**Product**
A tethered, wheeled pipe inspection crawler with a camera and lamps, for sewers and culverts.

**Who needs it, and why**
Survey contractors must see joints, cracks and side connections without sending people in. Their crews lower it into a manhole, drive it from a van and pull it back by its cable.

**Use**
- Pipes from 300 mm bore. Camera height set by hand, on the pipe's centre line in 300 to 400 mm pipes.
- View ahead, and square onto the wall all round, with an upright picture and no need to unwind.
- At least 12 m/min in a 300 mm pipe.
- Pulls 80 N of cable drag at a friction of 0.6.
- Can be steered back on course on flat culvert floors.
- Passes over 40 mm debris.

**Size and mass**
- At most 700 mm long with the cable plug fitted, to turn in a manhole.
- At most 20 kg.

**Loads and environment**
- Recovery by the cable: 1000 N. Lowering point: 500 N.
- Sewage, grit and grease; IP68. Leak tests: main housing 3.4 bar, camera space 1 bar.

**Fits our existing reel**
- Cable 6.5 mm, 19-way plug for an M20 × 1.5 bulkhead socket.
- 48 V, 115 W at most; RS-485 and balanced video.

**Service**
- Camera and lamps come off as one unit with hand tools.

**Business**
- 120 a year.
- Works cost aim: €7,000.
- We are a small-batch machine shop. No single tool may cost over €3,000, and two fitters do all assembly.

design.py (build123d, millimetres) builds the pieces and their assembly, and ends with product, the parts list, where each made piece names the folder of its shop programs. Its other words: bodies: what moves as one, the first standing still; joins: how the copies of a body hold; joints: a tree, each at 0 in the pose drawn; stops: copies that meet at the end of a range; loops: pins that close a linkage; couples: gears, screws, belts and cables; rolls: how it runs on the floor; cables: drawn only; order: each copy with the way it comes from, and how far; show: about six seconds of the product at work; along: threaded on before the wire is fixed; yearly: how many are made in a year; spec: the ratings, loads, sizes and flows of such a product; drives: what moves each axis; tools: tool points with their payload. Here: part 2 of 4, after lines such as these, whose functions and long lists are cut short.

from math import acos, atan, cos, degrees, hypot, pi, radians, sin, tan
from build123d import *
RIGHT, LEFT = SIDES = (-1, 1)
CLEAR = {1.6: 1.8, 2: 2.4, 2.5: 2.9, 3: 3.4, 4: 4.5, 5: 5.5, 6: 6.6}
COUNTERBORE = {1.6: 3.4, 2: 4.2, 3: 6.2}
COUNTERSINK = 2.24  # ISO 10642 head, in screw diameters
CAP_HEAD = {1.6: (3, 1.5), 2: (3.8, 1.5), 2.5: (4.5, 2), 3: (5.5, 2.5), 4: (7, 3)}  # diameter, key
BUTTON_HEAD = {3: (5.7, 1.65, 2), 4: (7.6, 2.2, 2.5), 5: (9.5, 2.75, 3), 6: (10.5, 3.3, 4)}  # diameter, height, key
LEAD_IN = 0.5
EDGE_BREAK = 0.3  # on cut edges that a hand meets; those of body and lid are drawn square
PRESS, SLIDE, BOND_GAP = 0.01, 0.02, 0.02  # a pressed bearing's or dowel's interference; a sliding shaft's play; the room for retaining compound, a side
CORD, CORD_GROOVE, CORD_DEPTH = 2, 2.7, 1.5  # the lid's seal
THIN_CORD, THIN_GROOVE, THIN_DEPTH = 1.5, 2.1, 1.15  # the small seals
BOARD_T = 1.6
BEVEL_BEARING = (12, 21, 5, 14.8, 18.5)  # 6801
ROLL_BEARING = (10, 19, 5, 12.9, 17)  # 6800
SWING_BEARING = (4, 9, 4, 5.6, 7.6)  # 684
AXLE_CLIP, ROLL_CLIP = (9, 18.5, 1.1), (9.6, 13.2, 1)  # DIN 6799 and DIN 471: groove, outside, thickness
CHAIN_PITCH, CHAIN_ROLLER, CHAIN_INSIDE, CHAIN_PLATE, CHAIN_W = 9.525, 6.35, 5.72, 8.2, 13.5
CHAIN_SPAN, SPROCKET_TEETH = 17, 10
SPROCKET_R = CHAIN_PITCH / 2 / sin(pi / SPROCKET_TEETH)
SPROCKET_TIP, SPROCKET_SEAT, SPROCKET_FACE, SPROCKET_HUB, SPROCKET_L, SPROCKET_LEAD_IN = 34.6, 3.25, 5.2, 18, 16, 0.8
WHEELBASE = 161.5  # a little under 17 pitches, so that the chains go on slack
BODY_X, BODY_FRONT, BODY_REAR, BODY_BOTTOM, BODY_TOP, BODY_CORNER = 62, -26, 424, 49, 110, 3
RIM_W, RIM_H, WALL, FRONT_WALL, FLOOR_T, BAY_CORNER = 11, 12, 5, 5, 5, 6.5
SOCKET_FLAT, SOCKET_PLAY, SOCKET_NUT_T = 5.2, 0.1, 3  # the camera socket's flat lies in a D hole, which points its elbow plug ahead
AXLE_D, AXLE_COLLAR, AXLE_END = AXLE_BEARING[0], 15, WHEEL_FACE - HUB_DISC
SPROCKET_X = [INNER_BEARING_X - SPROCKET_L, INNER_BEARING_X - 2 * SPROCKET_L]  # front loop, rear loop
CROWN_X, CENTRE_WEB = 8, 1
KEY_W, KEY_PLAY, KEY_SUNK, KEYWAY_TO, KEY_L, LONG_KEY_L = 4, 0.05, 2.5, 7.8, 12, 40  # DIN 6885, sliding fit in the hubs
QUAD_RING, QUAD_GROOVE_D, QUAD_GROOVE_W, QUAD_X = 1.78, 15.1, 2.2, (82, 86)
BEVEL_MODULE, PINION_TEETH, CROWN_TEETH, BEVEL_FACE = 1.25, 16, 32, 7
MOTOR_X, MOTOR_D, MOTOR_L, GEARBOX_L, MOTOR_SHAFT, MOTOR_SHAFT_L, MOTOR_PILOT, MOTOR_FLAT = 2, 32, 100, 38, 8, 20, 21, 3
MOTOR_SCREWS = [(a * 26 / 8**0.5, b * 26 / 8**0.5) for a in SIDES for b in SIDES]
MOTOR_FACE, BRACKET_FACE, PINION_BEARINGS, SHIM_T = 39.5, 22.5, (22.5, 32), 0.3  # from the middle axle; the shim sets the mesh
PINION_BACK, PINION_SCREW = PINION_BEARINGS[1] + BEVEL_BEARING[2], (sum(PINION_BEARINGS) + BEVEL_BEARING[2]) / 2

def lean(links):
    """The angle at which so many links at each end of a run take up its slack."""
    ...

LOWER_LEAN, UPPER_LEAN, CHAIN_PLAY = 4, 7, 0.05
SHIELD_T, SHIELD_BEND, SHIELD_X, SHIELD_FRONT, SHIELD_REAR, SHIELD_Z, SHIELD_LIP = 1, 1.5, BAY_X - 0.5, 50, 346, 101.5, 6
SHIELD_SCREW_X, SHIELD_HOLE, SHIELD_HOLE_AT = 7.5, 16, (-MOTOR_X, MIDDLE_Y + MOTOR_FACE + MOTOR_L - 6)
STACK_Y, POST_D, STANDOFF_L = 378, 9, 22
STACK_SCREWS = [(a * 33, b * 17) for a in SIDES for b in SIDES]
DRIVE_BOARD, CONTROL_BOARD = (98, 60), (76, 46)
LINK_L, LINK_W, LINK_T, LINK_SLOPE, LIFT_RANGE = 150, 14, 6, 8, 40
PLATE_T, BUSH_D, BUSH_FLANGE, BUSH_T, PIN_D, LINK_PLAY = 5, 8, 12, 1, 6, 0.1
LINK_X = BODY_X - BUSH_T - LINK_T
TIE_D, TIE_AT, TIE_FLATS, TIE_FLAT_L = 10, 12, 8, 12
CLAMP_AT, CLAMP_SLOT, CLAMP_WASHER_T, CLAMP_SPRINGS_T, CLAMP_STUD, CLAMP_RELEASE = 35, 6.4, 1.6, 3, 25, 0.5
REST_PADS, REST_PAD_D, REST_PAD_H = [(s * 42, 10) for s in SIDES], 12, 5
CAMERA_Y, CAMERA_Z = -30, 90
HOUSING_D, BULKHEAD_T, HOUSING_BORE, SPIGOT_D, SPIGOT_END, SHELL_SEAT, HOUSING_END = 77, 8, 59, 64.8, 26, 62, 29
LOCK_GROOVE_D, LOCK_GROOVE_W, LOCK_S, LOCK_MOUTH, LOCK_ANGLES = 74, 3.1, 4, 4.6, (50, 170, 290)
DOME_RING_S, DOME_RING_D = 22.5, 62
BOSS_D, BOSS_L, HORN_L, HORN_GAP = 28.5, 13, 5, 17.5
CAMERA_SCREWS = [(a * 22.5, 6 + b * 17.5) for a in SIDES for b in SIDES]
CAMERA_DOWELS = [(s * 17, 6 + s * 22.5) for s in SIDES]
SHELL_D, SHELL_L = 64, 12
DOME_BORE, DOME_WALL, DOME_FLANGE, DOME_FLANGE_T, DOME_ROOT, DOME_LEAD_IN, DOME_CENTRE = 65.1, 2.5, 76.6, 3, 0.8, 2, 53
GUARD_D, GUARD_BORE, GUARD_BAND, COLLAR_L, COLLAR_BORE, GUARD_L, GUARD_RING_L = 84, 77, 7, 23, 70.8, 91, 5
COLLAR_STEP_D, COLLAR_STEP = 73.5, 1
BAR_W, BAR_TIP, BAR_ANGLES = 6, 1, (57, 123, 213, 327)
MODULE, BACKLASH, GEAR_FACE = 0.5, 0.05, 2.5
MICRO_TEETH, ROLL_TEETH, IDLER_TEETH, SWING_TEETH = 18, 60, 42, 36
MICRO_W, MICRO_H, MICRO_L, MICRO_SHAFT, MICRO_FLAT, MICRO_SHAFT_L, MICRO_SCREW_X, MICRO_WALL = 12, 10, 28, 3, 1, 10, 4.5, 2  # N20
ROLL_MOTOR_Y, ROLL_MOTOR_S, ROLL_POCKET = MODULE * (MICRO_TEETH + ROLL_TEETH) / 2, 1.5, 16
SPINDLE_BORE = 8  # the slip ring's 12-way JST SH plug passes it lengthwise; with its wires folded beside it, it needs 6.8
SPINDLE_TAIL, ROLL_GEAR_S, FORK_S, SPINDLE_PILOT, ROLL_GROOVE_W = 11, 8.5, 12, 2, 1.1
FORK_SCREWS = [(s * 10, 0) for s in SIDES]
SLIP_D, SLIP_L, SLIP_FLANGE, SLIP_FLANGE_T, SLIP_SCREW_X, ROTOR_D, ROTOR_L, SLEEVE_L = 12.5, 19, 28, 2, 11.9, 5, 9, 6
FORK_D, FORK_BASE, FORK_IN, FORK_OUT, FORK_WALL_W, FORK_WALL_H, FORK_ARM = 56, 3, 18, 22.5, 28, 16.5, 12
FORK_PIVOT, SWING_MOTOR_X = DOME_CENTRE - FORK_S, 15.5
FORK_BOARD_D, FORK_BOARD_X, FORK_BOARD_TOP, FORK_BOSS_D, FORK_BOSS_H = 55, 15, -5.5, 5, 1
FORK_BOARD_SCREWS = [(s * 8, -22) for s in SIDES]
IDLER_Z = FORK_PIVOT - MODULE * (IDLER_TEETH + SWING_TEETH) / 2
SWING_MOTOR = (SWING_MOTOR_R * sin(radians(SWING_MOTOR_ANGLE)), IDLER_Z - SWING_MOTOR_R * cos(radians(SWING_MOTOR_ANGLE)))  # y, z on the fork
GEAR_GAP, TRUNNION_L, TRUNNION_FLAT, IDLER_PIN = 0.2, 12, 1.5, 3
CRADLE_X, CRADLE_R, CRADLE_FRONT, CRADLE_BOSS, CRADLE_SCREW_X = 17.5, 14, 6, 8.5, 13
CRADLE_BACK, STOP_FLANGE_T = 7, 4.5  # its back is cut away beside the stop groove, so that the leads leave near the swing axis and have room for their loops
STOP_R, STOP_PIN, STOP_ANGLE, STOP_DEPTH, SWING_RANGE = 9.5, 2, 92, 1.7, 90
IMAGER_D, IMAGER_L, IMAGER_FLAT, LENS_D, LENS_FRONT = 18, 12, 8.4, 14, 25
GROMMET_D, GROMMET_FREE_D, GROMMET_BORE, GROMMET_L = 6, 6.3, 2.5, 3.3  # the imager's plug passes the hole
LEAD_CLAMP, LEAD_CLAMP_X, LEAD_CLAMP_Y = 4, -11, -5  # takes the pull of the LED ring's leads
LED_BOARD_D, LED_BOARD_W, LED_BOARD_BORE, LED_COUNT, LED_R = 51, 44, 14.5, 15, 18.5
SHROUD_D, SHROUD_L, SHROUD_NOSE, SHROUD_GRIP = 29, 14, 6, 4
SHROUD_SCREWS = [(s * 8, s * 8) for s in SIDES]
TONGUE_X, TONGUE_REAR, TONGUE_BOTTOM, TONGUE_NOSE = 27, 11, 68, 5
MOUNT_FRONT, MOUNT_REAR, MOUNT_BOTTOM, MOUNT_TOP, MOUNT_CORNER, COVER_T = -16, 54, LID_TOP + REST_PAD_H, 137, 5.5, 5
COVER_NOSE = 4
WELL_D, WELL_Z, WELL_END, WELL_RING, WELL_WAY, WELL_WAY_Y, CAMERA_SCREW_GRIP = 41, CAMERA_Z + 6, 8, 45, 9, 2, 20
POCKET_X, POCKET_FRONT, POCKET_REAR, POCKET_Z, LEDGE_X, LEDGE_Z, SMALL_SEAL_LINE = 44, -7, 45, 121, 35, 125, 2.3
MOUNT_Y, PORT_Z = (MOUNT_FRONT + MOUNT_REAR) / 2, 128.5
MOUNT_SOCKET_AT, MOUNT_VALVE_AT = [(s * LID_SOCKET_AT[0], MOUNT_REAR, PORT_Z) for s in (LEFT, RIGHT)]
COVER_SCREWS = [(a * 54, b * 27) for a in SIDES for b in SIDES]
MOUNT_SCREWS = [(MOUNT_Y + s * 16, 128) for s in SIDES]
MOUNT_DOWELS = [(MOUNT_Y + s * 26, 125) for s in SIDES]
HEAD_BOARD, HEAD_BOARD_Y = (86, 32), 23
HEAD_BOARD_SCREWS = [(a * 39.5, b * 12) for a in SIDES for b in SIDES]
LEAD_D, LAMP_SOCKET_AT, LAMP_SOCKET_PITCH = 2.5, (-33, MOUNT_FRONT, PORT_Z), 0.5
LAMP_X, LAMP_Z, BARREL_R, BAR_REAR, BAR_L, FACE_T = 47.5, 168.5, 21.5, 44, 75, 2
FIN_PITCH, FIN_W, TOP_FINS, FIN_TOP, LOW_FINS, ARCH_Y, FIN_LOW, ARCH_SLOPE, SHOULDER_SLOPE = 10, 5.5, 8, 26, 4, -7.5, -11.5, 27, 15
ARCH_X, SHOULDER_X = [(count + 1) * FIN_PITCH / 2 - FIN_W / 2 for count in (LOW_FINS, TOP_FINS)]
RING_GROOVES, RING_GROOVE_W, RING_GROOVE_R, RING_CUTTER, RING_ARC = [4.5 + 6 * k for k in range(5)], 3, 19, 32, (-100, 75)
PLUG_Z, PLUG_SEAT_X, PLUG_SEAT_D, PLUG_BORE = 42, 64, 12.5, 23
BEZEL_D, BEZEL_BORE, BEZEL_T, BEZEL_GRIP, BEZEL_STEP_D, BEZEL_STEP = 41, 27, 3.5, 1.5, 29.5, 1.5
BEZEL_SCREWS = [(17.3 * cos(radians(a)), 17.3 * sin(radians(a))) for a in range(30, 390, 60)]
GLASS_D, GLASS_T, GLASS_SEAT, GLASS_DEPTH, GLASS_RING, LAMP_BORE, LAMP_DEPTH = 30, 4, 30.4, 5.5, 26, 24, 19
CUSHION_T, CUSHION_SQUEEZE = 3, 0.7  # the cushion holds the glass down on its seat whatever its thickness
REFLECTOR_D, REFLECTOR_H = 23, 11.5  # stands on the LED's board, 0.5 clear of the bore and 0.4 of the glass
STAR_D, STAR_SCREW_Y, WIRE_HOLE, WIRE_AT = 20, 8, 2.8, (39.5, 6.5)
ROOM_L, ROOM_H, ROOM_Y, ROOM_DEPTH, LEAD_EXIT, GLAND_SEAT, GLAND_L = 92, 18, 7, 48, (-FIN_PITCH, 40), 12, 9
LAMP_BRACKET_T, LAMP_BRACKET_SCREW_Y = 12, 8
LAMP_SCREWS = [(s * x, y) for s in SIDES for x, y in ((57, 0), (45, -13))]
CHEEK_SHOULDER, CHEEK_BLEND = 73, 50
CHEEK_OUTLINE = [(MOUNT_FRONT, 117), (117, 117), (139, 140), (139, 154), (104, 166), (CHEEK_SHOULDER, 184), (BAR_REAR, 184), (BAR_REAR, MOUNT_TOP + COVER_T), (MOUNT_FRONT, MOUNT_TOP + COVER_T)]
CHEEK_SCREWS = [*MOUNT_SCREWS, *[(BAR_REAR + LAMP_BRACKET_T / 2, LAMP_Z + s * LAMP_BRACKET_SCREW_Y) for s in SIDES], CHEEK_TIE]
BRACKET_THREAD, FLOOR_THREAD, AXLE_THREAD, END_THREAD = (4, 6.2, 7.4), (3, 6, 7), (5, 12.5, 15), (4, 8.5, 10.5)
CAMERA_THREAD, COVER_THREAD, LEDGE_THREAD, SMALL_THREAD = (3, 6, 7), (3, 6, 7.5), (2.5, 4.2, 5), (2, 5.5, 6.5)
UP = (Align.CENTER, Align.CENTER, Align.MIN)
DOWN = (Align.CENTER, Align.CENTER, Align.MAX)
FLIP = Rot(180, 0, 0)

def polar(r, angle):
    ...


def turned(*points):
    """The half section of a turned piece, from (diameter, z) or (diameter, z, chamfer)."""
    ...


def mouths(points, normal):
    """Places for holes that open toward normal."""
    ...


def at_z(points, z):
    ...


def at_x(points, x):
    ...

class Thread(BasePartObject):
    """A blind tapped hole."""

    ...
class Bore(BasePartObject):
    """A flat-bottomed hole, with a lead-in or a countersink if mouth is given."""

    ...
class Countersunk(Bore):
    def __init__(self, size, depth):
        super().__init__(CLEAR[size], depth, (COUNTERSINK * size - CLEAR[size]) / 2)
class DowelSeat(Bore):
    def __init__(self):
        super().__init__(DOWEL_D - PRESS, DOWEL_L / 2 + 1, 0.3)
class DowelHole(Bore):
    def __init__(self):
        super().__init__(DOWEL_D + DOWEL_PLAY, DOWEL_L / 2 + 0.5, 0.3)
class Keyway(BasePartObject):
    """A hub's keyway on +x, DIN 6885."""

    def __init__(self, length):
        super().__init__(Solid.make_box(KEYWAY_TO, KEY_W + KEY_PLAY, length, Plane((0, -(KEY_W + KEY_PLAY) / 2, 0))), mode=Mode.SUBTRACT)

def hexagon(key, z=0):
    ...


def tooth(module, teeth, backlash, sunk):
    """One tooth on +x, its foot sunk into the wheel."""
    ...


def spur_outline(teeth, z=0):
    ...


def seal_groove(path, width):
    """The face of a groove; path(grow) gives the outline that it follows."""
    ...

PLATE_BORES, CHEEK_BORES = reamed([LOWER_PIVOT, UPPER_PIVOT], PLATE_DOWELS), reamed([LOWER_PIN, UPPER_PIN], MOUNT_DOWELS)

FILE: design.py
def make_cheek():
    with BuildPart() as cheek:
        with BuildSketch() as outline:
            Polygon(*CHEEK_OUTLINE, align=None)
            fillet(outline.vertices().filter_by(lambda v: min(abs(v.X - BAR_REAR), abs(v.X - CHEEK_SHOULDER)) > 0.1), 9)
            fillet(outline.vertices().filter_by(lambda v: abs(v.X - CHEEK_SHOULDER) < 0.1), CHEEK_BLEND)
            fillet(outline.vertices().filter_by(lambda v: abs(v.X - BAR_REAR) < 0.1), 2.5)
        extrude(amount=PLATE_T)
        for at, d in CHEEK_BORES:  # a lead-in on both faces, since it serves either side
            with Locations(Pos(*at, PLATE_T), Pos(*at) * FLIP):
                Bore(d, PLATE_T, 0.3)
        with Locations(*at_z(CHEEK_SCREWS, PLATE_T)):
            Bore(CLEAR[4], PLATE_T)
    return cheek.part


def make_lift_link():
    """The origin is its pivot on the body."""
    with BuildPart() as link:
        with BuildSketch(), Locations((LINK_L / 2, 0)):
            SlotCenterToCenter(LINK_L, LINK_W)
        extrude(amount=LINK_T)
        with Locations((0, 0, LINK_T), (LINK_L, 0, LINK_T)):
            Bore(5, LINK_T)  # M5
        with Locations((CLAMP_AT, 0, LINK_T)):
            Bore(6, LINK_T)  # M6
        with Locations((TIE_AT, 0, LINK_T)):
            Countersunk(4, LINK_T)
    return link.part


def tie(half):
    with BuildPart() as rod:
        revolve(turned((0, -half), (TIE_D, -half, 0.3), (TIE_D, half, 0.3), (0, half)), Axis.Z)
        for side in SIDES:
            with mouths([(0, 0, side * half)], (0, 0, side)):
                Thread(*END_THREAD)
            with Locations((side * (TIE_FLATS + TIE_D) / 2, 0)):
                Box(TIE_D, TIE_D, TIE_FLAT_L, mode=Mode.SUBTRACT)  # a flat to hold it by
    return rod.part


def make_link_tie():
    return tie(LINK_X)


def make_cheek_tie():
    return tie(BODY_X)


# ---------------------------------------------------------------- camera mount


def pocket_plan(grow=0, half=POCKET_X):
    with BuildSketch() as plan, Locations((0, (POCKET_FRONT + POCKET_REAR) / 2)):
        RectangleRounded(2 * (half + grow), POCKET_REAR - POCKET_FRONT + 2 * grow, MOUNT_CORNER + grow)
    return plan.sketch


def cover_seal_path(grow=0):
    return pocket_plan(SMALL_SEAL_LINE + grow)


def well_seal_path(grow=0):
    with BuildSketch() as path:
        Circle((WELL_RING + THIN_CORD) / 2 + grow)
    return path.sketch


MOUNT_CAMERA_SCREWS = [(x, CAMERA_Y + CAMERA_SCREW_GRIP, CAMERA_Z + z) for x, z in CAMERA_SCREWS]
MOUNT_CAMERA_DOWELS = [(x, CAMERA_Y, CAMERA_Z + z) for x, z in CAMERA_DOWELS]
MOUNT_COVER_SCREWS = [(x, MOUNT_Y + y, MOUNT_TOP) for x, y in COVER_SCREWS]
MOUNT_BOARD_SCREWS = [(x, HEAD_BOARD_Y + y, LEDGE_Z) for x, y in HEAD_BOARD_SCREWS]


def make_camera_mount():
    """A cross head between the cheeks, with a tongue that hangs in the body's notch and takes the camera."""
    face = Plane((0, CAMERA_Y, WELL_Z), x_dir=(1, 0, 0), z_dir=(0, -1, 0))
    with BuildPart() as mount:
        with Locations((0, MOUNT_Y, MOUNT_BOTTOM)):
            Box(2 * BODY_X, MOUNT_REAR - MOUNT_FRONT, MOUNT_TOP - MOUNT_BOTTOM, align=UP)
        with Locations((0, (CAMERA_Y + TONGUE_REAR) / 2, TONGUE_BOTTOM)):
            Box(2 * TONGUE_X, TONGUE_REAR - CAMERA_Y, MOUNT_TOP - TONGUE_BOTTOM, align=UP)
        fillet(mount.edges().filter_by(Axis.X).group_by(Axis.Y)[0].sort_by(Axis.Z)[-1], TONGUE_NOSE)
        with Locations(face):
            Bore(WELL_D, WELL_END - CAMERA_Y)
        with BuildSketch(face):
            add(seal_groove(well_seal_path, THIN_GROOVE))
        extrude(amount=-THIN_DEPTH, mode=Mode.SUBTRACT)
        with mouths([(x, TONGUE_REAR, z) for x, _, z in MOUNT_CAMERA_SCREWS], (0, 1, 0)):
            Bore(CLEAR[3], TONGUE_REAR - CAMERA_Y)
            Bore(COUNTERBORE[3], TONGUE_REAR - CAMERA_Y - CAMERA_SCREW_GRIP)
        with mouths(MOUNT_CAMERA_DOWELS, (0, -1, 0)):
            DowelSeat()
        # the head board's pocket, with a ledge at each end
        for half, z in ((POCKET_X, LEDGE_Z), (LEDGE_X, POCKET_Z)):
            with BuildSketch(Plane.XY.offset(z)):
                add(pocket_plan(half=half))
            extrude(amount=MOUNT_TOP - z, mode=Mode.SUBTRACT)
        with BuildSketch(Plane.XY.offset(MOUNT_TOP)):
            add(seal_groove(cover_seal_path, THIN_GROOVE))
        extrude(amount=-THIN_DEPTH, mode=Mode.SUBTRACT)
        with Locations((0, WELL_WAY_Y, POCKET_Z)):
            Bore(WELL_WAY, POCKET_Z - WELL_Z)
        with Locations(*MOUNT_COVER_SCREWS):
            Thread(*COVER_THREAD)
        with Locations(*MOUNT_BOARD_SCREWS):
            Thread(*LEDGE_THREAD)
        with mouths([MOUNT_SOCKET_AT], (0, 1, 0)):
            Bore(12, MOUNT_REAR - POCKET_REAR)  # M12 x 1.5
        with mouths([MOUNT_VALVE_AT], (0, 1, 0)):
            Bore(8, MOUNT_REAR - POCKET_REAR)  # M8
        with mouths([LAMP_SOCKET_AT], (0, -1, 0)):
            Bore(5, POCKET_FRONT - MOUNT_FRONT)  # M5 x 0.5
        for side in SIDES:
            with mouths(at_x(MOUNT_SCREWS, side * BODY_X), (side, 0, 0)):
                Thread(*END_THREAD)
            with mouths(at_x(MOUNT_DOWELS, side * BODY_X), (side, 0, 0)):
                DowelSeat()
    return mount.part


def make_mount_cover():
    with BuildPart() as cover:
        with BuildSketch():
            Rectangle(2 * BODY_X - 1, MOUNT_REAR - MOUNT_FRONT)
        extrude(amount=COVER_T)
        fillet(cover.edges().filter_by(Axis.Z).group_by(Axis.Y)[-1], 2)
        fillet(cover.edges().group_by(Axis.Z)[-1].sort_by(Axis.Y)[0], COVER_NOSE)
        with Locations(*at_z(COVER_SCREWS, COVER_T)):
            Countersunk(3, COVER_T)
    return cover.part


# ---------------------------------------------------------------- camera; its pieces' z points forward and their y up


def housing_blank():
    seat, width, land = ROLL_BEARING[1] - PRESS, ROLL_BEARING[2], ROLL_BEARING[4]
    lock, ring = (LOCK_S - LOCK_GROOVE_W / 2, LOCK_S + LOCK_GROOVE_W / 2), (DOME_RING_S - CORD_GROOVE / 2, DOME_RING_S + CORD_GROOVE / 2)
    return turned((seat, -BOSS_L, 0.3), (BOSS_D, -BOSS_L, 0.3), (BOSS_D, 0), (HOUSING_D, 0, 0.3), (HOUSING_D, lock[0]), (LOCK_GROOVE_D, lock[0]), (LOCK_GROOVE_D, lock[1]), (HOUSING_D, lock[1]),
                  (HOUSING_D, BULKHEAD_T, LEAD_IN), (SPIGOT_D, BULKHEAD_T), (SPIGOT_D, ring[0]), (DOME_RING_D, ring[0]), (DOME_RING_D, ring[1]), (SPIGOT_D, ring[1]), (SPIGOT_D, SPIGOT_END, LEAD_IN),
                  (SHELL_SEAT, SPIGOT_END), (SHELL_SEAT, HOUSING_END, 0.3), (HOUSING_BORE, HOUSING_END), (HOUSING_BORE, BULKHEAD_T), (seat, BULKHEAD_T, 0.3), (seat, BULKHEAD_T - width),
                  (land, BULKHEAD_T - width), (land, HORN_L - BOSS_L + width), (seat, HORN_L - BOSS_L + width))


ROLL_MOTOR_SCREWS = [(s * MICRO_SCREW_X, ROLL_MOTOR_Y) for s in SIDES]
SLIP_SCREWS = [(s * SLIP_SCREW_X, 0) for s in SIDES]


def make_camera_housing():
    with BuildPart() as housing:
        revolve(housing_blank(), Axis.Z)
        # two horns of the boss carry the slip ring; the spindle's clip goes in between them
        with Locations((0, 0, -BOSS_L)):
            Box(HORN_GAP, BOSS_D + 2, HORN_L, align=UP, mode=Mode.SUBTRACT)
        with mouths([(0, ROLL_MOTOR_Y, -BOSS_L)], (0, 0, -1)):
            Bore(ROLL_POCKET, BOSS_L + ROLL_MOTOR_S)
        with Locations((0, ROLL_MOTOR_Y, BULKHEAD_T)):
            Bore(MICRO_SHAFT + 1, BULKHEAD_T)
        with Locations(*at_z(ROLL_MOTOR_SCREWS, BULKHEAD_T)):
            Bore(CLEAR[1.6], BULKHEAD_T)
            Bore(COUNTERBORE[1.6], BULKHEAD_T - ROLL_MOTOR_S - MICRO_WALL)
        with mouths(at_z(CAMERA_SCREWS, 0), (0, 0, -1)):
            Thread(*CAMERA_THREAD)
        with mouths(at_z(CAMERA_DOWELS, 0), (0, 0, -1)):
            DowelHole()
        with mouths(at_z(SLIP_SCREWS, -BOSS_L), (0, 0, -1)):
            Thread(*SMALL_THREAD)
    return housing.part


def make_head_shell():
    """The dark sleeve that hides the fork's drive."""
    seat = HOUSING_END - SPIGOT_END
    with BuildPart() as shell:
        revolve(turned((SHELL_SEAT - 0.08, 0, 0.3), (SHELL_D + 0.5, 0), (SHELL_D + 0.5, seat + 1), (HOUSING_BORE + 3, SHELL_L), (HOUSING_BORE, SHELL_L), (HOUSING_BORE, seat), (SHELL_SEAT - 0.08, seat)), Axis.Z)
    return shell.part


def make_dome():
    """z = 0 is the back of its flange."""
    length, inner = DOME_CENTRE - BULKHEAD_T, DOME_BORE / 2
    with BuildPart() as dome:
        with BuildSketch(Plane.XZ) as section:
            with BuildLine():
                CenterArc((0, length), inner, 0, 90)
                Line((0, length + inner), (0, length + inner + DOME_WALL))
                CenterArc((0, length), inner + DOME_WALL, 0, 90)
                Polyline((inner + DOME_WALL, length), (inner + DOME_WALL, DOME_FLANGE_T), (DOME_FLANGE / 2, DOME_FLANGE_T), (DOME_FLANGE / 2, 0), (inner + DOME_LEAD_IN * tan(radians(20)), 0), (inner, DOME_LEAD_IN), (inner, length))
            make_face()
            fillet(section.vertices().sort_by_distance((inner + DOME_WALL, DOME_FLANGE_T))[0], DOME_ROOT)
        revolve(axis=Axis.Z)
    return dome.part


def make_guard_collar():
    shoulder = BULKHEAD_T + DOME_FLANGE_T
    with BuildPart() as collar:
        revolve(turned((HOUSING_D + 0.1, 0, LEAD_IN), (GUARD_D, 0, LEAD_IN), (GUARD_D, GUARD_BAND), (GUARD_BORE, COLLAR_L, EDGE_BREAK), (COLLAR_STEP_D, COLLAR_L, 0.3),
                       (COLLAR_STEP_D, COLLAR_L - COLLAR_STEP), (COLLAR_BORE, COLLAR_L - COLLAR_STEP, 0.3), (COLLAR_BORE, shoulder, LEAD_IN), (HOUSING_D + 0.1, shoulder)), Axis.Z)
        for angle in LOCK_ANGLES:
            with mouths([(*polar(GUARD_D / 2, angle), LOCK_S)], polar(1, angle)):
                Bore(3, GUARD_BAND, (LOCK_MOUTH - 3) / 2)  # M3
    return collar.part


def make_guard_bar():
    """x runs forward from the mount's face, y outward from the camera's axis; the wedge lies on the collar's cone."""
    outer, inner, end = GUARD_D / 2, GUARD_BORE / 2, GUARD_L - GUARD_RING_L
    tip = GUARD_BAND + (COLLAR_L - GUARD_BAND) * BAR_TIP / (outer - inner)
    with BuildPart() as bar:
        with BuildSketch():
            Polygon((tip, outer - BAR_TIP), (COLLAR_L, inner), (end, inner), (end, outer), (tip, outer), align=None)
        extrude(amount=BAR_W)
    return bar.part


def make_guard_ring():
    with BuildPart() as ring:
        revolve(turned((GUARD_BORE + 1, 0), (GUARD_D, 0), (GUARD_D, GUARD_RING_L, LEAD_IN), (GUARD_BORE + 1, GUARD_RING_L, LEAD_IN)), Axis.Z)
    return ring.part


def spindle_blank():
    shaft, clip, tip = ROLL_BEARING[0] - SLIDE, HORN_L - BOSS_L, MODULE * (ROLL_TEETH + 2)
    groove = clip - ROLL_GROOVE_W
    return turned((SPINDLE_BORE, -SPINDLE_TAIL, 0.3), (shaft, -SPINDLE_TAIL, 0.3), (shaft, groove), (ROLL_CLIP[0], groove), (ROLL_CLIP[0], clip), (shaft, clip), (shaft, BULKHEAD_T), (shaft + 2.5, BULKHEAD_T),
                  (shaft + 2.5, ROLL_GEAR_S), (tip, ROLL_GEAR_S), (tip, FORK_S), (shaft, FORK_S), (shaft, FORK_S + SPINDLE_PILOT, 0.3), (SPINDLE_BORE, FORK_S + SPINDLE_PILOT, 0.3))


def tooth_gaps(teeth, z):
    with BuildSketch(Plane.XY.offset(z)) as gaps:
        Circle(MODULE * (teeth / 2 + 2))
        add(spur_outline(teeth), mode=Mode.SUBTRACT)
    return gaps.sketch


def make_roll_spindle():
    with BuildPart() as spindle:
        revolve(spindle_blank(), Axis.Z)
        extrude(tooth_gaps(ROLL_TEETH, ROLL_GEAR_S), FORK_S - ROLL_GEAR_S, dir=(0, 0, 1), mode=Mode.SUBTRACT)
        with Locations(*at_z(FORK_SCREWS, FORK_S)):
            Bore(2.5, FORK_S - ROLL_GEAR_S)  # M2.5
    return spindle.part


SWING_MOTOR_SCREWS = [(SWING_MOTOR[0], SWING_MOTOR[1] + s * MICRO_SCREW_X) for s in SIDES]


def make_fork():
    wall, motor_wall = FORK_OUT - FORK_IN, FORK_OUT - SWING_MOTOR_X
    with BuildPart() as fork:
        with BuildSketch():
            Circle(FORK_D / 2)
            Rectangle(2 * FORK_OUT, FORK_D, mode=Mode.INTERSECT)
        extrude(amount=FORK_BASE)
        with BuildSketch(Plane.YZ.offset(FORK_IN), Plane.YZ.offset(-FORK_OUT)):
            Rectangle(FORK_WALL_W, FORK_WALL_H, align=(Align.CENTER, Align.MIN))
            Rectangle(FORK_ARM, FORK_PIVOT, align=(Align.CENTER, Align.MIN))
            with Locations((0, FORK_PIVOT)):
                Circle(FORK_ARM / 2)
        extrude(amount=wall)
        with BuildSketch(Plane.YZ.offset(-FORK_IN)):
            Rectangle(FORK_WALL_W, FORK_WALL_H, align=(Align.CENTER, Align.MIN))
        extrude(amount=FORK_IN - SWING_MOTOR_X)
        with Locations(*at_z(FORK_BOARD_SCREWS, FORK_BASE + FORK_BOSS_H)):
            Cylinder(FORK_BOSS_D / 2, FORK_BOSS_H, align=DOWN)
            Bore(2, FORK_BASE + FORK_BOSS_H)  # M2
        with Locations((0, 0, FORK_BASE)):
            Bore(ROLL_BEARING[0], FORK_BASE)
        with Locations(*at_z(FORK_SCREWS, FORK_BASE)):
            Bore(CLEAR[2.5], FORK_BASE)
        # the bearings are pressed in from outside, onto a lip
        for side in SIDES:
            with mouths([(side * FORK_OUT, 0, FORK_PIVOT)], (side, 0, 0)):
                Bore(SWING_BEARING[1] - PRESS, SWING_BEARING[2], 0.3)
                Bore(SWING_BEARING[4], wall)
        # the motor slides in from above, its shaft in a slot
        with BuildSketch(Plane.YZ.offset(-FORK_OUT)):
            SlotCenterPoint((FORK_WALL_W, SWING_MOTOR[1]), SWING_MOTOR, MICRO_SHAFT + 1)
        extrude(amount=motor_wall, mode=Mode.SUBTRACT)
        with mouths(at_x(SWING_MOTOR_SCREWS, -FORK_OUT), (-1, 0, 0)):
            Bore(CLEAR[1.6], motor_wall)
            Bore(COUNTERBORE[1.6], motor_wall - MICRO_WALL)
        with mouths([(-FORK_OUT, 0, IDLER_Z)], (-1, 0, 0)):
            Bore(2, wall)  # M2
        with mouths([(FORK_OUT, 0, FORK_PIVOT - STOP_R)], (1, 0, 0)):
            Bore(STOP_PIN, wall)  # M2
    return fork.part


def make_cradle():
    """Holds the imager; the origin is on the swing axis."""
    with BuildPart() as cradle:
        with BuildSketch(Plane.YZ):
            with BuildLine():
                CenterArc((0, 0), CRADLE_R, 180, 180)
                Polyline((CRADLE_R, 0), (CRADLE_R, CRADLE_FRONT), (-CRADLE_R, CRADLE_FRONT), (-CRADLE_R, 0))
            make_face()
        extrude(amount=CRADLE_X, both=True)
        with Locations((-STOP_FLANGE_T, 0, -CRADLE_BACK)):
            Box(2 * CRADLE_X, 2 * CRADLE_R, CRADLE_R, align=DOWN, mode=Mode.SUBTRACT)
        with Locations((0, 0, CRADLE_FRONT)):
            Cylinder(CRADLE_R - 0.2, CRADLE_BOSS - CRADLE_FRONT, align=UP)
        with Locations((0, 0, CRADLE_BOSS)):
            Bore(IMAGER_D, IMAGER_L, 0.3)
        with mouths([(0, 0, -CRADLE_BACK)], (0, 0, -1)):
            Bore(GROMMET_D, CRADLE_BACK, 0.3)
        with Locations(*at_z(SHROUD_SCREWS, CRADLE_BOSS)):
            Thread(*SMALL_THREAD)
        with mouths([(CRADLE_X, 0, 0)], (1, 0, 0)):
            Bore(SWING_BEARING[0], 2 * CRADLE_X)
        with mouths([(s * CRADLE_SCREW_X, CRADLE_R, 0) for s in SIDES], (0, 1, 0)):
            Bore(3, CRADLE_R)  # M3
        with mouths([(0, CRADLE_R, 0)], (0, 1, 0)):
            Bore(3, CRADLE_R - IMAGER_FLAT)  # M3, onto the imager's flat
        with BuildSketch(Plane.YZ.offset(CRADLE_X)):
            SlotArc(Edge.make_circle(STOP_R, Plane.XY, 270 - STOP_ANGLE, 270 + STOP_ANGLE), STOP_PIN + 0.7)
        extrude(amount=-STOP_DEPTH, mode=Mode.SUBTRACT)
    return cradle.part


def trunnion_blank(head):
    """z = 0 bears on the bearing's inner ring; the shaft points to -z."""
    shaft, shoulder = SWING_BEARING[0] - SLIDE, SWING_BEARING[3] - 0.1
    return turned((0, -TRUNNION_L), (shaft, -TRUNNION_L, 0.3), (shaft, 0), (shoulder, 0), (shoulder, GEAR_GAP), (head, GEAR_GAP), (head, GEAR_GAP + GEAR_FACE), (0, GEAR_GAP + GEAR_FACE))


class SetScrewFlat(BasePartObject):
    def __init__(self):
        super().__init__(Solid.make_box(1, SWING_BEARING[0], 5, Plane((TRUNNION_FLAT, -SWING_BEARING[0] / 2, -TRUNNION_L))), mode=Mode.SUBTRACT)


def make_trunnion():
    with BuildPart() as trunnion:
        revolve(trunnion_blank(SWING_BEARING[4]), Axis.Z)
        SetScrewFlat()
    return trunnion.part


def make_swing_gear():
    with BuildPart() as gear:
        revolve(trunnion_blank(MODULE * (SWING_TEETH + 2)), Axis.Z)
        extrude(tooth_gaps(SWING_TEETH, GEAR_GAP), GEAR_FACE, dir=(0, 0, 1), mode=Mode.SUBTRACT)
        SetScrewFlat()
    return gear.part


def idler_blank():
    tip, bore = MODULE * (IDLER_TEETH + 2), IDLER_PIN + 0.05
    return turned((bore, 0), (2 * IDLER_PIN, 0), (2 * IDLER_PIN, GEAR_GAP), (tip, GEAR_GAP), (tip, GEAR_GAP + GEAR_FACE), (bore, GEAR_GAP + GEAR_FACE))


def make_idler():
    with BuildPart() as idler:
        revolve(idler_blank(), Axis.Z)
        extrude(tooth_gaps(IDLER_TEETH, GEAR_GAP), GEAR_FACE, dir=(0, 0, 1), mode=Mode.SUBTRACT)
    return idler.part


def d_shaft(z=0, gap=0):
    """The small gearmotor's shaft, flat on +x."""
    with BuildSketch(Plane.XY.offset(z)) as section:
        Circle(MICRO_SHAFT / 2 + gap)
        with Locations((MICRO_FLAT + gap, 0)):
            Rectangle(MICRO_SHAFT, MICRO_SHAFT, align=(Align.MIN, Align.CENTER), mode=Mode.SUBTRACT)
    return section.sketch


def make_pinion():
    with BuildPart() as pinion:
        extrude(spur_outline(MICRO_TEETH), GEAR_FACE, dir=(0, 0, 1))
        extrude(d_shaft(gap=BOND_GAP), GEAR_FACE, mode=Mode.SUBTRACT)
    return pinion.part


def make_lens_shroud():
    """Keeps the LEDs' light off the lens, and clamps their board and the imager."""
    with BuildPart() as shroud:
        Cylinder(SHROUD_D / 2, SHROUD_L, align=UP)
        fillet(shroud.edges().sort_by(Axis.Z)[-1], SHROUD_NOSE)
        with Locations((0, 0, SHROUD_L)):
            Bore(LED_BOARD_BORE, SHROUD_L, LEAD_IN)
        with Locations(*at_z(SHROUD_SCREWS, SHROUD_L)):
            Bore(CLEAR[2], SHROUD_L)
        # a recess for each screw's head, open to the side
        with BuildSketch(Plane.XY.offset(SHROUD_GRIP)):
            for x, y in SHROUD_SCREWS:
                SlotCenterPoint((2 * x, 2 * y), (x, y), COUNTERBORE[2])
        extrude(amount=SHROUD_L, mode=Mode.SUBTRACT)
    return shroud.part


# ---------------------------------------------------------------- light bar

LAMPS = [(s * LAMP_X, 0) for s in SIDES]
LAMP_BEZEL_SCREWS = [(lamp + x, y) for lamp, _ in LAMPS for x, y in BEZEL_SCREWS]
STAR_SCREWS = [(lamp, s * STAR_SCREW_Y) for lamp, _ in LAMPS for s in SIDES]
WIRE_HOLES = [(s * WIRE_AT[0], WIRE_AT[1]) for s in SIDES]


def light_bar_outline():
    """Two barrels and a finned arch between them; each barrel rises in a shoulder to the last notch."""
    foot, neck = [Vector(LAMP_X, 0) + polar(BARREL_R, angle) for angle in (270 - ARCH_SLOPE, 90 - SHOULDER_SLOPE)]
    spring = foot.Y + (foot.X - ARCH_X) * tan(radians(ARCH_SLOPE))
    shoulder = neck.Y + (neck.X - SHOULDER_X) * tan(radians(SHOULDER_SLOPE))
    with BuildSketch() as outline:
        with BuildLine():
            CenterArc((LAMP_X, 0), BARREL_R, -90 - ARCH_SLOPE, 180 + ARCH_SLOPE - SHOULDER_SLOPE)
            Polyline(neck, (SHOULDER_X, shoulder), (SHOULDER_X, BARREL_R), (0, BARREL_R))
            Polyline((0, ARCH_Y), (ARCH_X, ARCH_Y), (ARCH_X, spring), foot)
            mirror(about=Plane.YZ)
        make_face()
        for count, root, tip in ((TOP_FINS, BARREL_R, FIN_TOP), (LOW_FINS, ARCH_Y, FIN_LOW)):
            with Locations((0, (root + tip) / 2)), GridLocations(FIN_PITCH, 0, count, 1):
                Rectangle(FIN_W, abs(tip - root))
    return outline.sketch


def room_plan(grow=0):
    with BuildSketch() as plan, Locations((0, ROOM_Y)):
        SlotOverall(ROOM_L + 2 * grow, ROOM_H + 2 * grow)
    return plan.sketch


def room_seal_path(grow=0):
    return room_plan(SMALL_SEAL_LINE + grow)

def make_light_bar():
    with BuildPart() as bar:
        extrude(light_bar_outline(), BAR_L, dir=(0, 0, 1))
        # cooling grooves round each barrel
        with BuildSketch(*[Plane.XY.offset(z) for z in RING_GROOVES]):
            SlotArc(Edge.make_circle(RING_GROOVE_R + RING_CUTTER / 2, Plane((LAMP_X, 0)), *RING_ARC), RING_CUTTER)
            mirror(about=Plane.YZ)
        extrude(amount=RING_GROOVE_W, dir=(0, 0, 1), mode=Mode.SUBTRACT)
        with Locations(*at_z(LAMPS, BAR_L)):
            Bore(GLASS_SEAT, GLASS_DEPTH, 0.3)
            Bore(LAMP_BORE, LAMP_DEPTH)
        with BuildSketch(Plane.XY.offset(BAR_L - GLASS_DEPTH)), Locations(*LAMPS):
            Circle((GLASS_RING + THIN_CORD + THIN_GROOVE) / 2)
            Circle((GLASS_RING + THIN_CORD - THIN_GROOVE) / 2, mode=Mode.SUBTRACT)
        extrude(amount=-THIN_DEPTH, mode=Mode.SUBTRACT)
        with Locations(*at_z(LAMP_BEZEL_SCREWS, BAR_L), *at_z(STAR_SCREWS, BAR_L - LAMP_DEPTH)):
            Thread(*SMALL_THREAD)
        # the driver's room, open to the rear
        extrude(room_plan(), ROOM_DEPTH, mode=Mode.SUBTRACT)
        extrude(seal_groove(room_seal_path, THIN_GROOVE), THIN_DEPTH, mode=Mode.SUBTRACT)
        with Locations(*at_z(WIRE_HOLES, BAR_L - LAMP_DEPTH)):
            Bore(WIRE_HOLE, BAR_L - LAMP_DEPTH - ROOM_DEPTH + 1)
        with mouths(at_z(LAMP_SCREWS, 0), (0, 0, -1)):
            Thread(*END_THREAD)
        with mouths([(LEAD_EXIT[0], FIN_LOW, LEAD_EXIT[1])], (0, -1, 0)):
            Bore(GLAND_SEAT, ARCH_Y - FIN_LOW)
            Bore(6, ROOM_Y - FIN_LOW)  # M6
        # a purge port at each end
        for side in SIDES:
            with mouths([(side * (LAMP_X + BARREL_R), 0, PLUG_Z)], (side, 0, 0)):
                Bore(PLUG_SEAT_D, LAMP_X + BARREL_R - PLUG_SEAT_X)
            with mouths([(side * PLUG_SEAT_X, 0, PLUG_Z)], (side, 0, 0)):
                Thread(6, END_THREAD[1], PLUG_BORE)
    return bar.part


def make_light_bar_face():
    with BuildPart() as face:
        extrude(light_bar_outline(), FACE_T, dir=(0, 0, 1))
        with Locations(*at_z(LAMPS, FACE_T)):
            Bore(GLASS_SEAT, FACE_T)
        with Locations(*at_z(LAMP_BEZEL_SCREWS, FACE_T)):
            Bore(CLEAR[2], FACE_T)
    return face.part


BEZEL_SPIGOT = FACE_T + GLASS_DEPTH - GLASS_T - CUSHION_T + CUSHION_SQUEEZE


def make_bezel():
    with BuildPart() as bezel:
        revolve(turned((BEZEL_BORE - 1, -BEZEL_SPIGOT), (GLASS_SEAT - 0.4, -BEZEL_SPIGOT), (GLASS_SEAT - 0.4, 0), (BEZEL_D, 0), (BEZEL_D, BEZEL_T, LEAD_IN),
                       (BEZEL_STEP_D, BEZEL_T), (BEZEL_STEP_D, BEZEL_T - BEZEL_STEP), (BEZEL_BORE, BEZEL_T - BEZEL_STEP), (BEZEL_BORE - 1, 0)), Axis.Z)
        with Locations(*at_z(BEZEL_SCREWS, BEZEL_T)):
            Bore(CLEAR[2], BEZEL_T)
            Bore(COUNTERBORE[2], BEZEL_T - BEZEL_GRIP)
    return bezel.part


def make_lamp_bracket():
    """Shuts the light bar's room and hangs it between the cheeks."""
    with BuildPart() as bracket:
        with BuildSketch():
            SlotCenterToCenter(2 * LAMP_X, 2 * BARREL_R)
            Rectangle(2 * BODY_X, 2 * BARREL_R, mode=Mode.INTERSECT)
        extrude(amount=-LAMP_BRACKET_T)
        with Locations(*LAMP_SCREWS):
            Bore(CLEAR[4], LAMP_BRACKET_T)
        for side in SIDES:
            with mouths([(side * BODY_X, s * LAMP_BRACKET_SCREW_Y, -LAMP_BRACKET_T / 2) for s in SIDES], (side, 0, 0)):
                Thread(*END_THREAD)
    return bracket.part


# ---------------------------------------------------------------- circuit boards, bare


def board(size, screws, hole):
    with BuildPart() as plate:
        with BuildSketch():
            RectangleRounded(*size, 4)
            with Locations(*screws):
                Circle(hole / 2, mode=Mode.SUBTRACT)
        extrude(amount=BOARD_T)
    return plate.part


def make_drive_board():
    return board(DRIVE_BOARD, STACK_SCREWS, 3.2)


def make_control_board():
    return board(CONTROL_BOARD, STACK_SCREWS, 3.2)


def make_head_board():
    return board(HEAD_BOARD, HEAD_BOARD_SCREWS, 2.7)


def make_fork_board():
    with BuildPart() as plate:
        with BuildSketch() as outline:
            Circle(FORK_BOARD_D / 2)
            with Locations((0, FORK_BOARD_TOP)):
                Rectangle(2 * FORK_BOARD_X, FORK_BOARD_D, align=(Align.CENTER, Align.MAX), mode=Mode.INTERSECT)
            fillet(outline.vertices(), 1.5)
            with Locations(*FORK_BOARD_SCREWS):
                Circle(1.1, mode=Mode.SUBTRACT)
        extrude(amount=BOARD_T)
    return plate.part


def make_led_board():
    with BuildPart() as ring:
        with BuildSketch():
            Circle(LED_BOARD_D / 2)
            Rectangle(LED_BOARD_W, LED_BOARD_W, mode=Mode.INTERSECT)
            Circle(LED_BOARD_BORE / 2, mode=Mode.SUBTRACT)
            with Locations(*SHROUD_SCREWS):
                Circle(1.1, mode=Mode.SUBTRACT)
        extrude(amount=BOARD_T)
    return ring.part


# ---------------------------------------------------------------- bought parts


class HexSocket(BasePartObject):
    def __init__(self, key, top, depth):
        with BuildPart() as cutter:
            with BuildSketch(Plane.XY.offset(top)):
                RegularPolygon(key / 2, 6, major_radius=False)
            extrude(amount=-depth)
        super().__init__(cutter.part, mode=Mode.SUBTRACT)


def plain(*points):
    """A bought part that is drawn by its turned outline alone."""
    with BuildPart() as part:
        revolve(turned(*points), Axis.Z)
    return part.part


def make_washer(bore, outside, thickness):
    return plain((bore, 0), (outside, 0), (outside, thickness), (bore, thickness))


def make_cap_screw(size, length):
    head, key = CAP_HEAD[size]
    with BuildPart() as screw:
        revolve(turned((0, -length), (size, -length, size / 10), (size, 0), (head, 0), (head, size, size / 12), (0, size)), Axis.Z)
        HexSocket(key, size, size * 0.55)
    return screw.part


def make_button_screw(size, length):
    head, height, key = BUTTON_HEAD[size]
    with BuildPart() as screw:
        with BuildSketch(Plane.XZ):
            with BuildLine():
                Polyline((head / 5, height), (0, height), (0, -length), (size * 0.4, -length), (size / 2, size / 10 - length), (size / 2, 0), (head / 2, 0), (head / 2, height * 0.15))
                RadiusArc((head / 2, height * 0.15), (head / 5, height), -head * 0.6)
            make_face()
        revolve(axis=Axis.Z)
        HexSocket(key, height, height * 0.6)
    return screw.part


def make_flat_screw(size, length):
    with BuildPart() as screw:
        revolve(turned((0, -length), (size, -length, size / 10), (size, size * (1 - COUNTERSINK) / 2), (size * COUNTERSINK, 0), (0, 0)), Axis.Z)
        HexSocket(BUTTON_HEAD[size][2], 0, size * 0.44)
    return screw.part


def make_set_screw(size, length):
    with BuildPart() as screw:
        revolve(turned((0, -length), (size, -length, size / 8), (size, 0), (0, 0)), Axis.Z)
        HexSocket(size / 2, 0, size * 0.4)
    return screw.part


def make_shoulder_screw(shoulder, length, size, thread, head, height):
    """z = 0 is the end of the shoulder, which bears on the work."""
    with BuildPart() as screw:
        revolve(turned((0, -thread), (size, -thread, size / 10), (size, 0), (shoulder - 0.03, 0), (shoulder - 0.03, length), (head, length), (head, length + height, head / 20), (0, length + height)), Axis.Z)
        HexSocket(shoulder / 2, length + height, height * 0.6)
    return screw.part


def make_lock_nut():
    """ISO 7040, M6."""
    with BuildPart() as nut:
        extrude(hexagon(10), 5.2)
        revolve(turned((0, 0), (9.4, 0), (9.4, 7, 0.7), (0, 7)), Axis.Z)
        Cylinder(3, 7, align=UP, mode=Mode.SUBTRACT)
    return nut.part


def make_dowel(d, length):
    return plain((0, 0), (d, 0, d / 10), (d, length, d / 10), (0, length))


def make_key(length):
    """DIN 6885 A, as it lies in an axle along z."""
    with BuildPart() as key:
        with BuildSketch(Plane.YZ.offset(AXLE_D / 2 - KEY_SUNK)):
            SlotOverall(length, KEY_W, rotation=90)
        extrude(amount=KEY_W)
    return key.part


def make_clip(groove, outside, thickness):
    """DIN 6799, open toward -x."""
    with BuildPart() as clip:
        with BuildSketch():
            Circle(outside / 2)
            Circle(groove / 2, mode=Mode.SUBTRACT)
            Rectangle(outside, groove * 0.85, align=(Align.MAX, Align.CENTER), mode=Mode.SUBTRACT)
        extrude(amount=thickness)
    return clip.part


def make_circlip(groove, outside, thickness):
    """DIN 471, its lugs toward -y."""
    with BuildPart() as clip:
        with BuildSketch():
            Circle(outside / 2)
            with Locations(*[polar(outside / 2, 270 + s * 17) for s in SIDES]):
                Circle(1.5)
                Circle(0.75, mode=Mode.SUBTRACT)
            Circle(groove / 2, mode=Mode.SUBTRACT)
            Rectangle(1.2, outside, align=(Align.CENTER, Align.MAX), mode=Mode.SUBTRACT)
        extrude(amount=thickness)
    return clip.part


def raceway(d, width):
    """Where the balls run in the inner ring's groove, and hold the rings together; drawn square"""
    return [(d, -width / 2), (d - 1, -width / 2), (d - 1, width / 2), (d, width / 2)]


def make_inner_ring(bore, outside, width, shoulder, lip):
    return plain((bore, 0, 0.2), (shoulder, 0), *[(d, width / 2 + z) for d, z in raceway(shoulder, width / 3)], (shoulder, width), (bore, width, 0.2))


def make_outer_ring(bore, outside, width, shoulder, lip):
    """With its balls and seals."""
    inside = shoulder + 0.2
    return plain((inside, 0.3), (lip, 0.3), (lip, 0), (outside, 0, 0.2), (outside, width, 0.2), (lip, width), (lip, width - 0.3), (inside, width - 0.3),
                 *[(d, width / 2 - z) for d, z in raceway(inside, width / 3 - 0.06)])


def make_o_ring(bore, cord):
    with BuildPart() as ring:
        Torus((bore + cord) / 2, cord / 2)
    return ring.part


def make_cord_seal(path, cord):
    """An O-ring as it lies in a groove that isn't round."""
    line = path().face().outer_wire()
    with BuildPart() as seal:
        with BuildSketch(Plane(line @ 0, z_dir=line % 0)):
            Circle(cord / 2)
        sweep(path=line)
    return seal.part


def make_quad_ring():
    lobe = QUAD_RING / 4
    with BuildPart() as ring:
        with BuildSketch(Plane.XZ), Locations((QUAD_GROOVE_D / 4 + AXLE_D / 4, 0)):
            Rectangle(3 * lobe, 3 * lobe)
            with GridLocations(2.2 * lobe, 2.2 * lobe, 2, 2):
                Circle(0.9 * lobe)
        revolve(axis=Axis.Z)
    return ring.part


def chain_run(leaning):
    """The pins of a run along +x, below the axles, that its guide presses toward them."""
    pins, angle = [Vector(0, -SPROCKET_R)], degrees(lean(leaning))
    for k in range(CHAIN_SPAN - 1):
        pins.append(pins[-1] + polar(CHAIN_PITCH, angle if k < leaning else -angle if k >= CHAIN_SPAN - leaning else 0))
    return pins


def make_chain():
    """Round sprockets at the origin and one wheelbase along x."""
    end = [Vector(polar(SPROCKET_R, 90 + 360 * k / SPROCKET_TEETH)) for k in range(SPROCKET_TEETH // 2)]
    pins = end + chain_run(LOWER_LEAN) + [Vector(WHEELBASE, 0) - p for p in end + chain_run(UPPER_LEAN)]
    links = [Location((a + b) / 2, (0, 0, (b - a).get_signed_angle(Vector(1, 0)))) for a, b in zip(pins, pins[1:] + pins[:1])]
    inside, plate = CHAIN_INSIDE / 2, 1.25
    with BuildPart() as chain:
        for d, half_width in ((CHAIN_ROLLER, inside), (CHAIN_ROLLER / 2, CHAIN_W / 2)):
            with BuildSketch(), Locations(*pins):
                Circle(d / 2)
            extrude(amount=half_width, both=True)
        for k in (0, 1):
            with BuildSketch(Plane.XY.offset(inside + k * (plate + 0.1)), Plane.XY.offset(-inside - plate - k * (plate + 0.1))), Locations(*links[k::2]):
                SlotCenterToCenter(CHAIN_PITCH, CHAIN_PLATE)
            extrude(amount=plate)
    return chain.part


def bevel_wheel(teeth, mate, bore, hub, front, back, first=0, shoulder=0):
    """A straight bevel gear; the origin is its cone's apex, and its hub runs from front to back along z. A hub that runs in bearings begins at a shoulder."""
    cone, far = atan(teeth / mate), BEVEL_MODULE * hypot(teeth, mate) / 2
    toe, virtual = 1 - BEVEL_FACE / far, teeth / cos(cone)
    heel = Plane((0, 0, far / cos(cone)), x_dir=(cos(cone), 0, -sin(cone)), z_dir=(sin(cone), 0, cos(cone)))
    profile = (heel * tooth(BEVEL_MODULE, virtual, 0.1, BEVEL_MODULE / 2)).face()
    root, rim = (heel.from_local_coords((BEVEL_MODULE * (virtual / 2 - depth), 0, 0)) * 1.002 for depth in (1.25, 2.6))
    with BuildPart() as one:
        loft([profile, profile.scale(toe, about=(0, 0, 0))], ruled=True)
    with BuildPart() as gear:
        face = [(SPROCKET_HUB, front), (SPROCKET_HUB, root.Z * toe * 0.99)] if front else []
        neck = [(2 * rim.X, shoulder), (hub, shoulder)] if shoulder else [(hub, rim.Z + 0.5)]
        revolve(turned((bore, front or root.Z * toe * 0.99), *face, (2 * root.X * toe * 0.99, root.Z * toe * 0.99), (2 * root.X, root.Z), (2 * rim.X, rim.Z), *neck, (hub, back, LEAD_IN), (bore, back, LEAD_IN)), Axis.Z)
        with PolarLocations(0, teeth, first):
            add(one.part)
    return gear.part


def make_crown_wheel():
    with BuildPart() as crown:
        add(bevel_wheel(CROWN_TEETH, PINION_TEETH, AXLE_D, SPROCKET_HUB + 1, CROWN_X - MOTOR_X, SPROCKET_X[1] - MOTOR_X))
        Keyway(SPROCKET_X[1])
    return crown.part


def make_bevel_pinion():
    hub = BEVEL_BEARING[0] - SLIDE
    with BuildPart() as pinion:
        add(bevel_wheel(PINION_TEETH, CROWN_TEETH, MOTOR_SHAFT, hub, 0, PINION_BACK, 180 / PINION_TEETH, BRACKET_FACE - SHIM_T))
        with BuildSketch(Plane.XY.offset(MOTOR_FACE - MOTOR_SHAFT_L)):
            Circle(MOTOR_SHAFT / 2 + 0.5)
            with Locations((MOTOR_FLAT, 0)):
                Rectangle(MOTOR_SHAFT, 2 * MOTOR_SHAFT, align=(Align.MIN, Align.CENTER), mode=Mode.INTERSECT)
        extrude(amount=MOTOR_SHAFT_L - 6)
        with mouths([(hub / 2, 0, PINION_SCREW)], (1, 0, 0)):
            Bore(3, hub / 2)  # M3
    return pinion.part


def make_drive_motor():
    """Gearbox, motor and encoder; z = 0 is the mounting face."""
    with BuildPart() as motor:
        revolve(turned((0, -MOTOR_L), (MOTOR_D - 2, -MOTOR_L, 1), (MOTOR_D - 2, 8 - MOTOR_L), (MOTOR_D - 0.5, 8 - MOTOR_L), (MOTOR_D - 0.5, -GEARBOX_L), (MOTOR_D, -GEARBOX_L), (MOTOR_D, 0, LEAD_IN),
                       (MOTOR_PILOT - 0.03, 0), (MOTOR_PILOT - 0.03, 2, 0.3), (MOTOR_SHAFT + 0.06, 2), (MOTOR_SHAFT + 0.06, -12), (0, -12)), Axis.Z)
        with Locations(*MOTOR_SCREWS):
            Bore(3, 6)  # M3
    return motor.part


def make_drive_motor_shaft():
    with BuildPart() as shaft:
        revolve(turned((0, -11.9), (MOTOR_SHAFT, -11.9), (MOTOR_SHAFT, MOTOR_SHAFT_L, LEAD_IN), (0, MOTOR_SHAFT_L)), Axis.Z)
        with Locations((MOTOR_FLAT, 0, 5)):
            Box(2, MOTOR_SHAFT, MOTOR_SHAFT_L, align=(Align.MIN, Align.CENTER, Align.MIN), mode=Mode.SUBTRACT)
    return shaft.part


def make_camera_motor():
    """A 12 mm gearmotor with its encoder; z = 0 is the mounting face."""
    with BuildPart() as motor:
        with BuildSketch(Plane.XY.offset(-9)):
            Circle(MICRO_W / 2)
            Rectangle(MICRO_W, MICRO_H, mode=Mode.INTERSECT)
        extrude(amount=9 - MICRO_L)
        Box(MICRO_W, MICRO_H, 9, align=DOWN)
        Bore(MICRO_SHAFT + 0.06, 6)
        with Locations(*[(s * MICRO_SCREW_X, 0) for s in SIDES]):
            Bore(1.6, 3)  # M1.6
    return motor.part


def make_camera_motor_shaft():
    with BuildPart() as shaft:
        revolve(turned((0, -5.9), (MICRO_SHAFT, -5.9), (MICRO_SHAFT, 1), (0, 1)), Axis.Z)
        extrude(d_shaft(1), MICRO_SHAFT_L - 1)
    return shaft.part


def make_slip_ring():
    with BuildPart() as stator:
        revolve(turned((0, -SLIP_L), (SLIP_D, -SLIP_L, LEAD_IN), (SLIP_D, -SLIP_FLANGE_T), (SLIP_FLANGE, -SLIP_FLANGE_T), (SLIP_FLANGE, 0), (ROTOR_D + 0.06, 0), (ROTOR_D + 0.06, 2 - SLIP_L), (0, 2 - SLIP_L)), Axis.Z)
        with Locations(*SLIP_SCREWS):
            Bore(CLEAR[2], SLIP_FLANGE_T)
    return stator.part


def make_slip_ring_rotor():
    return plain((0, 2.1 - SLIP_L), (ROTOR_D, 2.1 - SLIP_L), (ROTOR_D, ROTOR_L, 0.3), (0, ROTOR_L))


def make_imager():
    """Its flat marks the top of the picture."""
    with BuildPart() as imager:
        revolve(turned((0, -IMAGER_L), (IMAGER_D - 0.1, -IMAGER_L, 0.3), (IMAGER_D - 0.1, 0), (12, 0), (12, -6), (0, -6)), Axis.Z)
        with Locations((0, IMAGER_FLAT)):
            Box(IMAGER_D, IMAGER_D, IMAGER_L, align=(Align.CENTER, Align.MIN, Align.MAX), mode=Mode.SUBTRACT)
    return imager.part


def make_lens():
    """An M12 x 0.5 board lens."""
    front = LENS_FRONT - CRADLE_BOSS
    with BuildPart() as lens:
        with BuildSketch(Plane.XZ):
            with BuildLine():
                Polyline((0, front), (0, -5), (6, -5), (6, 4), (LENS_D / 2, 4), (LENS_D / 2, front - 1), (5.5, front - 1), (5.5, front - 1.5))
                TangentArc((0, front), (5.5, front - 1.5), tangent=(1, 0))
            make_face()
        revolve(axis=Axis.Z)
    return lens.part


def make_lamp_led():
    with BuildPart() as star:
        revolve(turned((0, 0), (STAR_D, 0), (STAR_D, BOARD_T), (5.5, BOARD_T), (5.5, BOARD_T + 3, 1.5), (0, BOARD_T + 3)), Axis.Z)
        with Locations(*[(0, s * STAR_SCREW_Y, BOARD_T) for s in SIDES]):
            Bore(CLEAR[2], BOARD_T)
        with Locations(*[(s * (LAMP_X - WIRE_AT[0]), WIRE_AT[1], BOARD_T) for s in SIDES]):
            Bore(WIRE_HOLE, BOARD_T)  # notches for the leads
    return star.part


def make_reflector():
    return plain((6, 0), (8, 0), (10, 3), (REFLECTOR_D, REFLECTOR_H - 2), (REFLECTOR_D, REFLECTOR_H), (REFLECTOR_D - 1.4, REFLECTOR_H), (16, 7), (8.5, 3))


def make_lamp_glass():
    return plain((0, 0), (GLASS_D, 0, 0.2), (GLASS_D, GLASS_T, 0.2), (0, GLASS_T))


def make_block(length, width, height):
    with BuildPart() as block:
        Box(length, width, height, align=UP)
        fillet(block.edges().filter_by(Axis.Z), 1.5)
    return block.part


def make_lead_clamp():
    with BuildPart() as clamp:
        add(make_block(LEAD_CLAMP + 1, LEAD_CLAMP, LEAD_CLAMP))
        Cylinder(1.1, LEAD_CLAMP, align=UP, mode=Mode.SUBTRACT)
    return clamp.part


def make_gland():
    with BuildPart() as gland:
        revolve(turned((0, -5), (6, -5, LEAD_IN), (6, 4), (8, 4), (8, GLAND_L, 1.5), (0, GLAND_L)), Axis.Z)
        extrude(hexagon(8), 2.5)
        with Locations((0, 0, GLAND_L)):
            Bore(LEAD_D, GLAND_L + 5)
    return gland.part


# Round connectors, IEC 61076-2: thread, key, hexagon's height, shank, coupling's length, plug's diameter
CAMERA_CONNECTOR, LAMP_CONNECTOR = (12, 17, 3.5, 9, 9, 15), (5, 7, 2, 5, 4.5, 6.5)
CAMERA_PLUG_L, LAMP_PLUG_L, CAMERA_ELBOW = 38, 17, (20, 26)  # the elbow's height and reach
PLUG_GAP = 1


def make_socket(size, key, collar, shank, coupling, _, flat=0):
    with BuildPart() as socket:
        revolve(turned((0, -shank), (size, -shank, size / 20), (size, collar + coupling, size / 20), (0, collar + coupling)), Axis.Z)
        extrude(hexagon(key), collar)
        if flat:
            with Locations((0, flat)):
                Box(size, size, shank, align=(Align.CENTER, Align.MIN, Align.MAX), mode=Mode.SUBTRACT)
    return socket.part


def make_socket_nut():
    size, key = CAMERA_CONNECTOR[:2]
    with BuildPart() as nut:
        extrude(hexagon(key), SOCKET_NUT_T)
        Cylinder(size / 2, SOCKET_NUT_T, align=UP, mode=Mode.SUBTRACT)
    return nut.part


def make_plug(size, key, collar, shank, coupling, d, length=0, elbow=None):
    """Drawn where it sits on its socket; an elbow's lead leaves toward -y."""
    start, end = collar + PLUG_GAP, collar + coupling
    top = start + (elbow[0] + 0.43 * d if elbow else length)
    tail = [(0.86 * d, top, d / 10)] if elbow else [(0.86 * d, top - 10), (0.55 * d, top)]
    with BuildPart() as plug:
        revolve(turned((size, start), (d, start, d / 30), (d, end + d / 6, d / 30), (0.86 * d, end + d / 6), *tail, (0, top), (0, end), (size, end)), Axis.Z)
        if elbow:
            with Locations(Location((0, 0, start + elbow[0]), (90, 0, 0))):
                Cone(0.36 * d, 0.28 * d, elbow[1], align=UP)
    return plug.part


def make_shield_grommet():
    return plain((12, -1.5), (SHIELD_HOLE, -1.5), (SHIELD_HOLE + 1.2, 0), (SHIELD_HOLE, 0), (SHIELD_HOLE, SHIELD_T), (20, SHIELD_T), (20, SHIELD_T + 1.5, LEAD_IN), (12, SHIELD_T + 1.5, LEAD_IN))


def make_standoff():
    with BuildPart() as standoff:
        extrude(hexagon(5.5), STANDOFF_L)
        Cylinder(1.5, 6, align=DOWN)
        with Locations((0, 0, STANDOFF_L)):
            Bore(3, 7)
    return standoff.part


def make_bush():
    return plain((PIN_D + 0.02, LINK_PLAY), (BUSH_FLANGE, LINK_PLAY), (BUSH_FLANGE, BUSH_T), (BUSH_D, BUSH_T), (BUSH_D, BUSH_T + PLATE_T, 0.3), (PIN_D + 0.02, BUSH_T + PLATE_T))


def make_clamp_knob():
    with BuildPart() as knob:
        revolve(turned((0, -CLAMP_STUD), (6, -CLAMP_STUD, LEAD_IN), (6, 0), (13, 0), (13, 3), (25, 3), (25, 10, 1), (0, 10)), Axis.Z)
        with PolarLocations(15, 6):
            Cylinder(4.5, 12, align=UP, mode=Mode.SUBTRACT)
    return knob.part


def make_rest_pad():
    return plain((0, 0), (REST_PAD_D, 0), (REST_PAD_D * 0.84, -REST_PAD_H), (0, -REST_PAD_H))


def make_tether_socket():
    with BuildPart() as socket:
        revolve(turned((0, -RIM_W - 3), (14, -RIM_W - 3), (14, -RIM_W), (20, -RIM_W), (20, 0), (22, 0), (22, 16, LEAD_IN), (0, 16)), Axis.Z)
        extrude(hexagon(24), 4)
    return socket.part
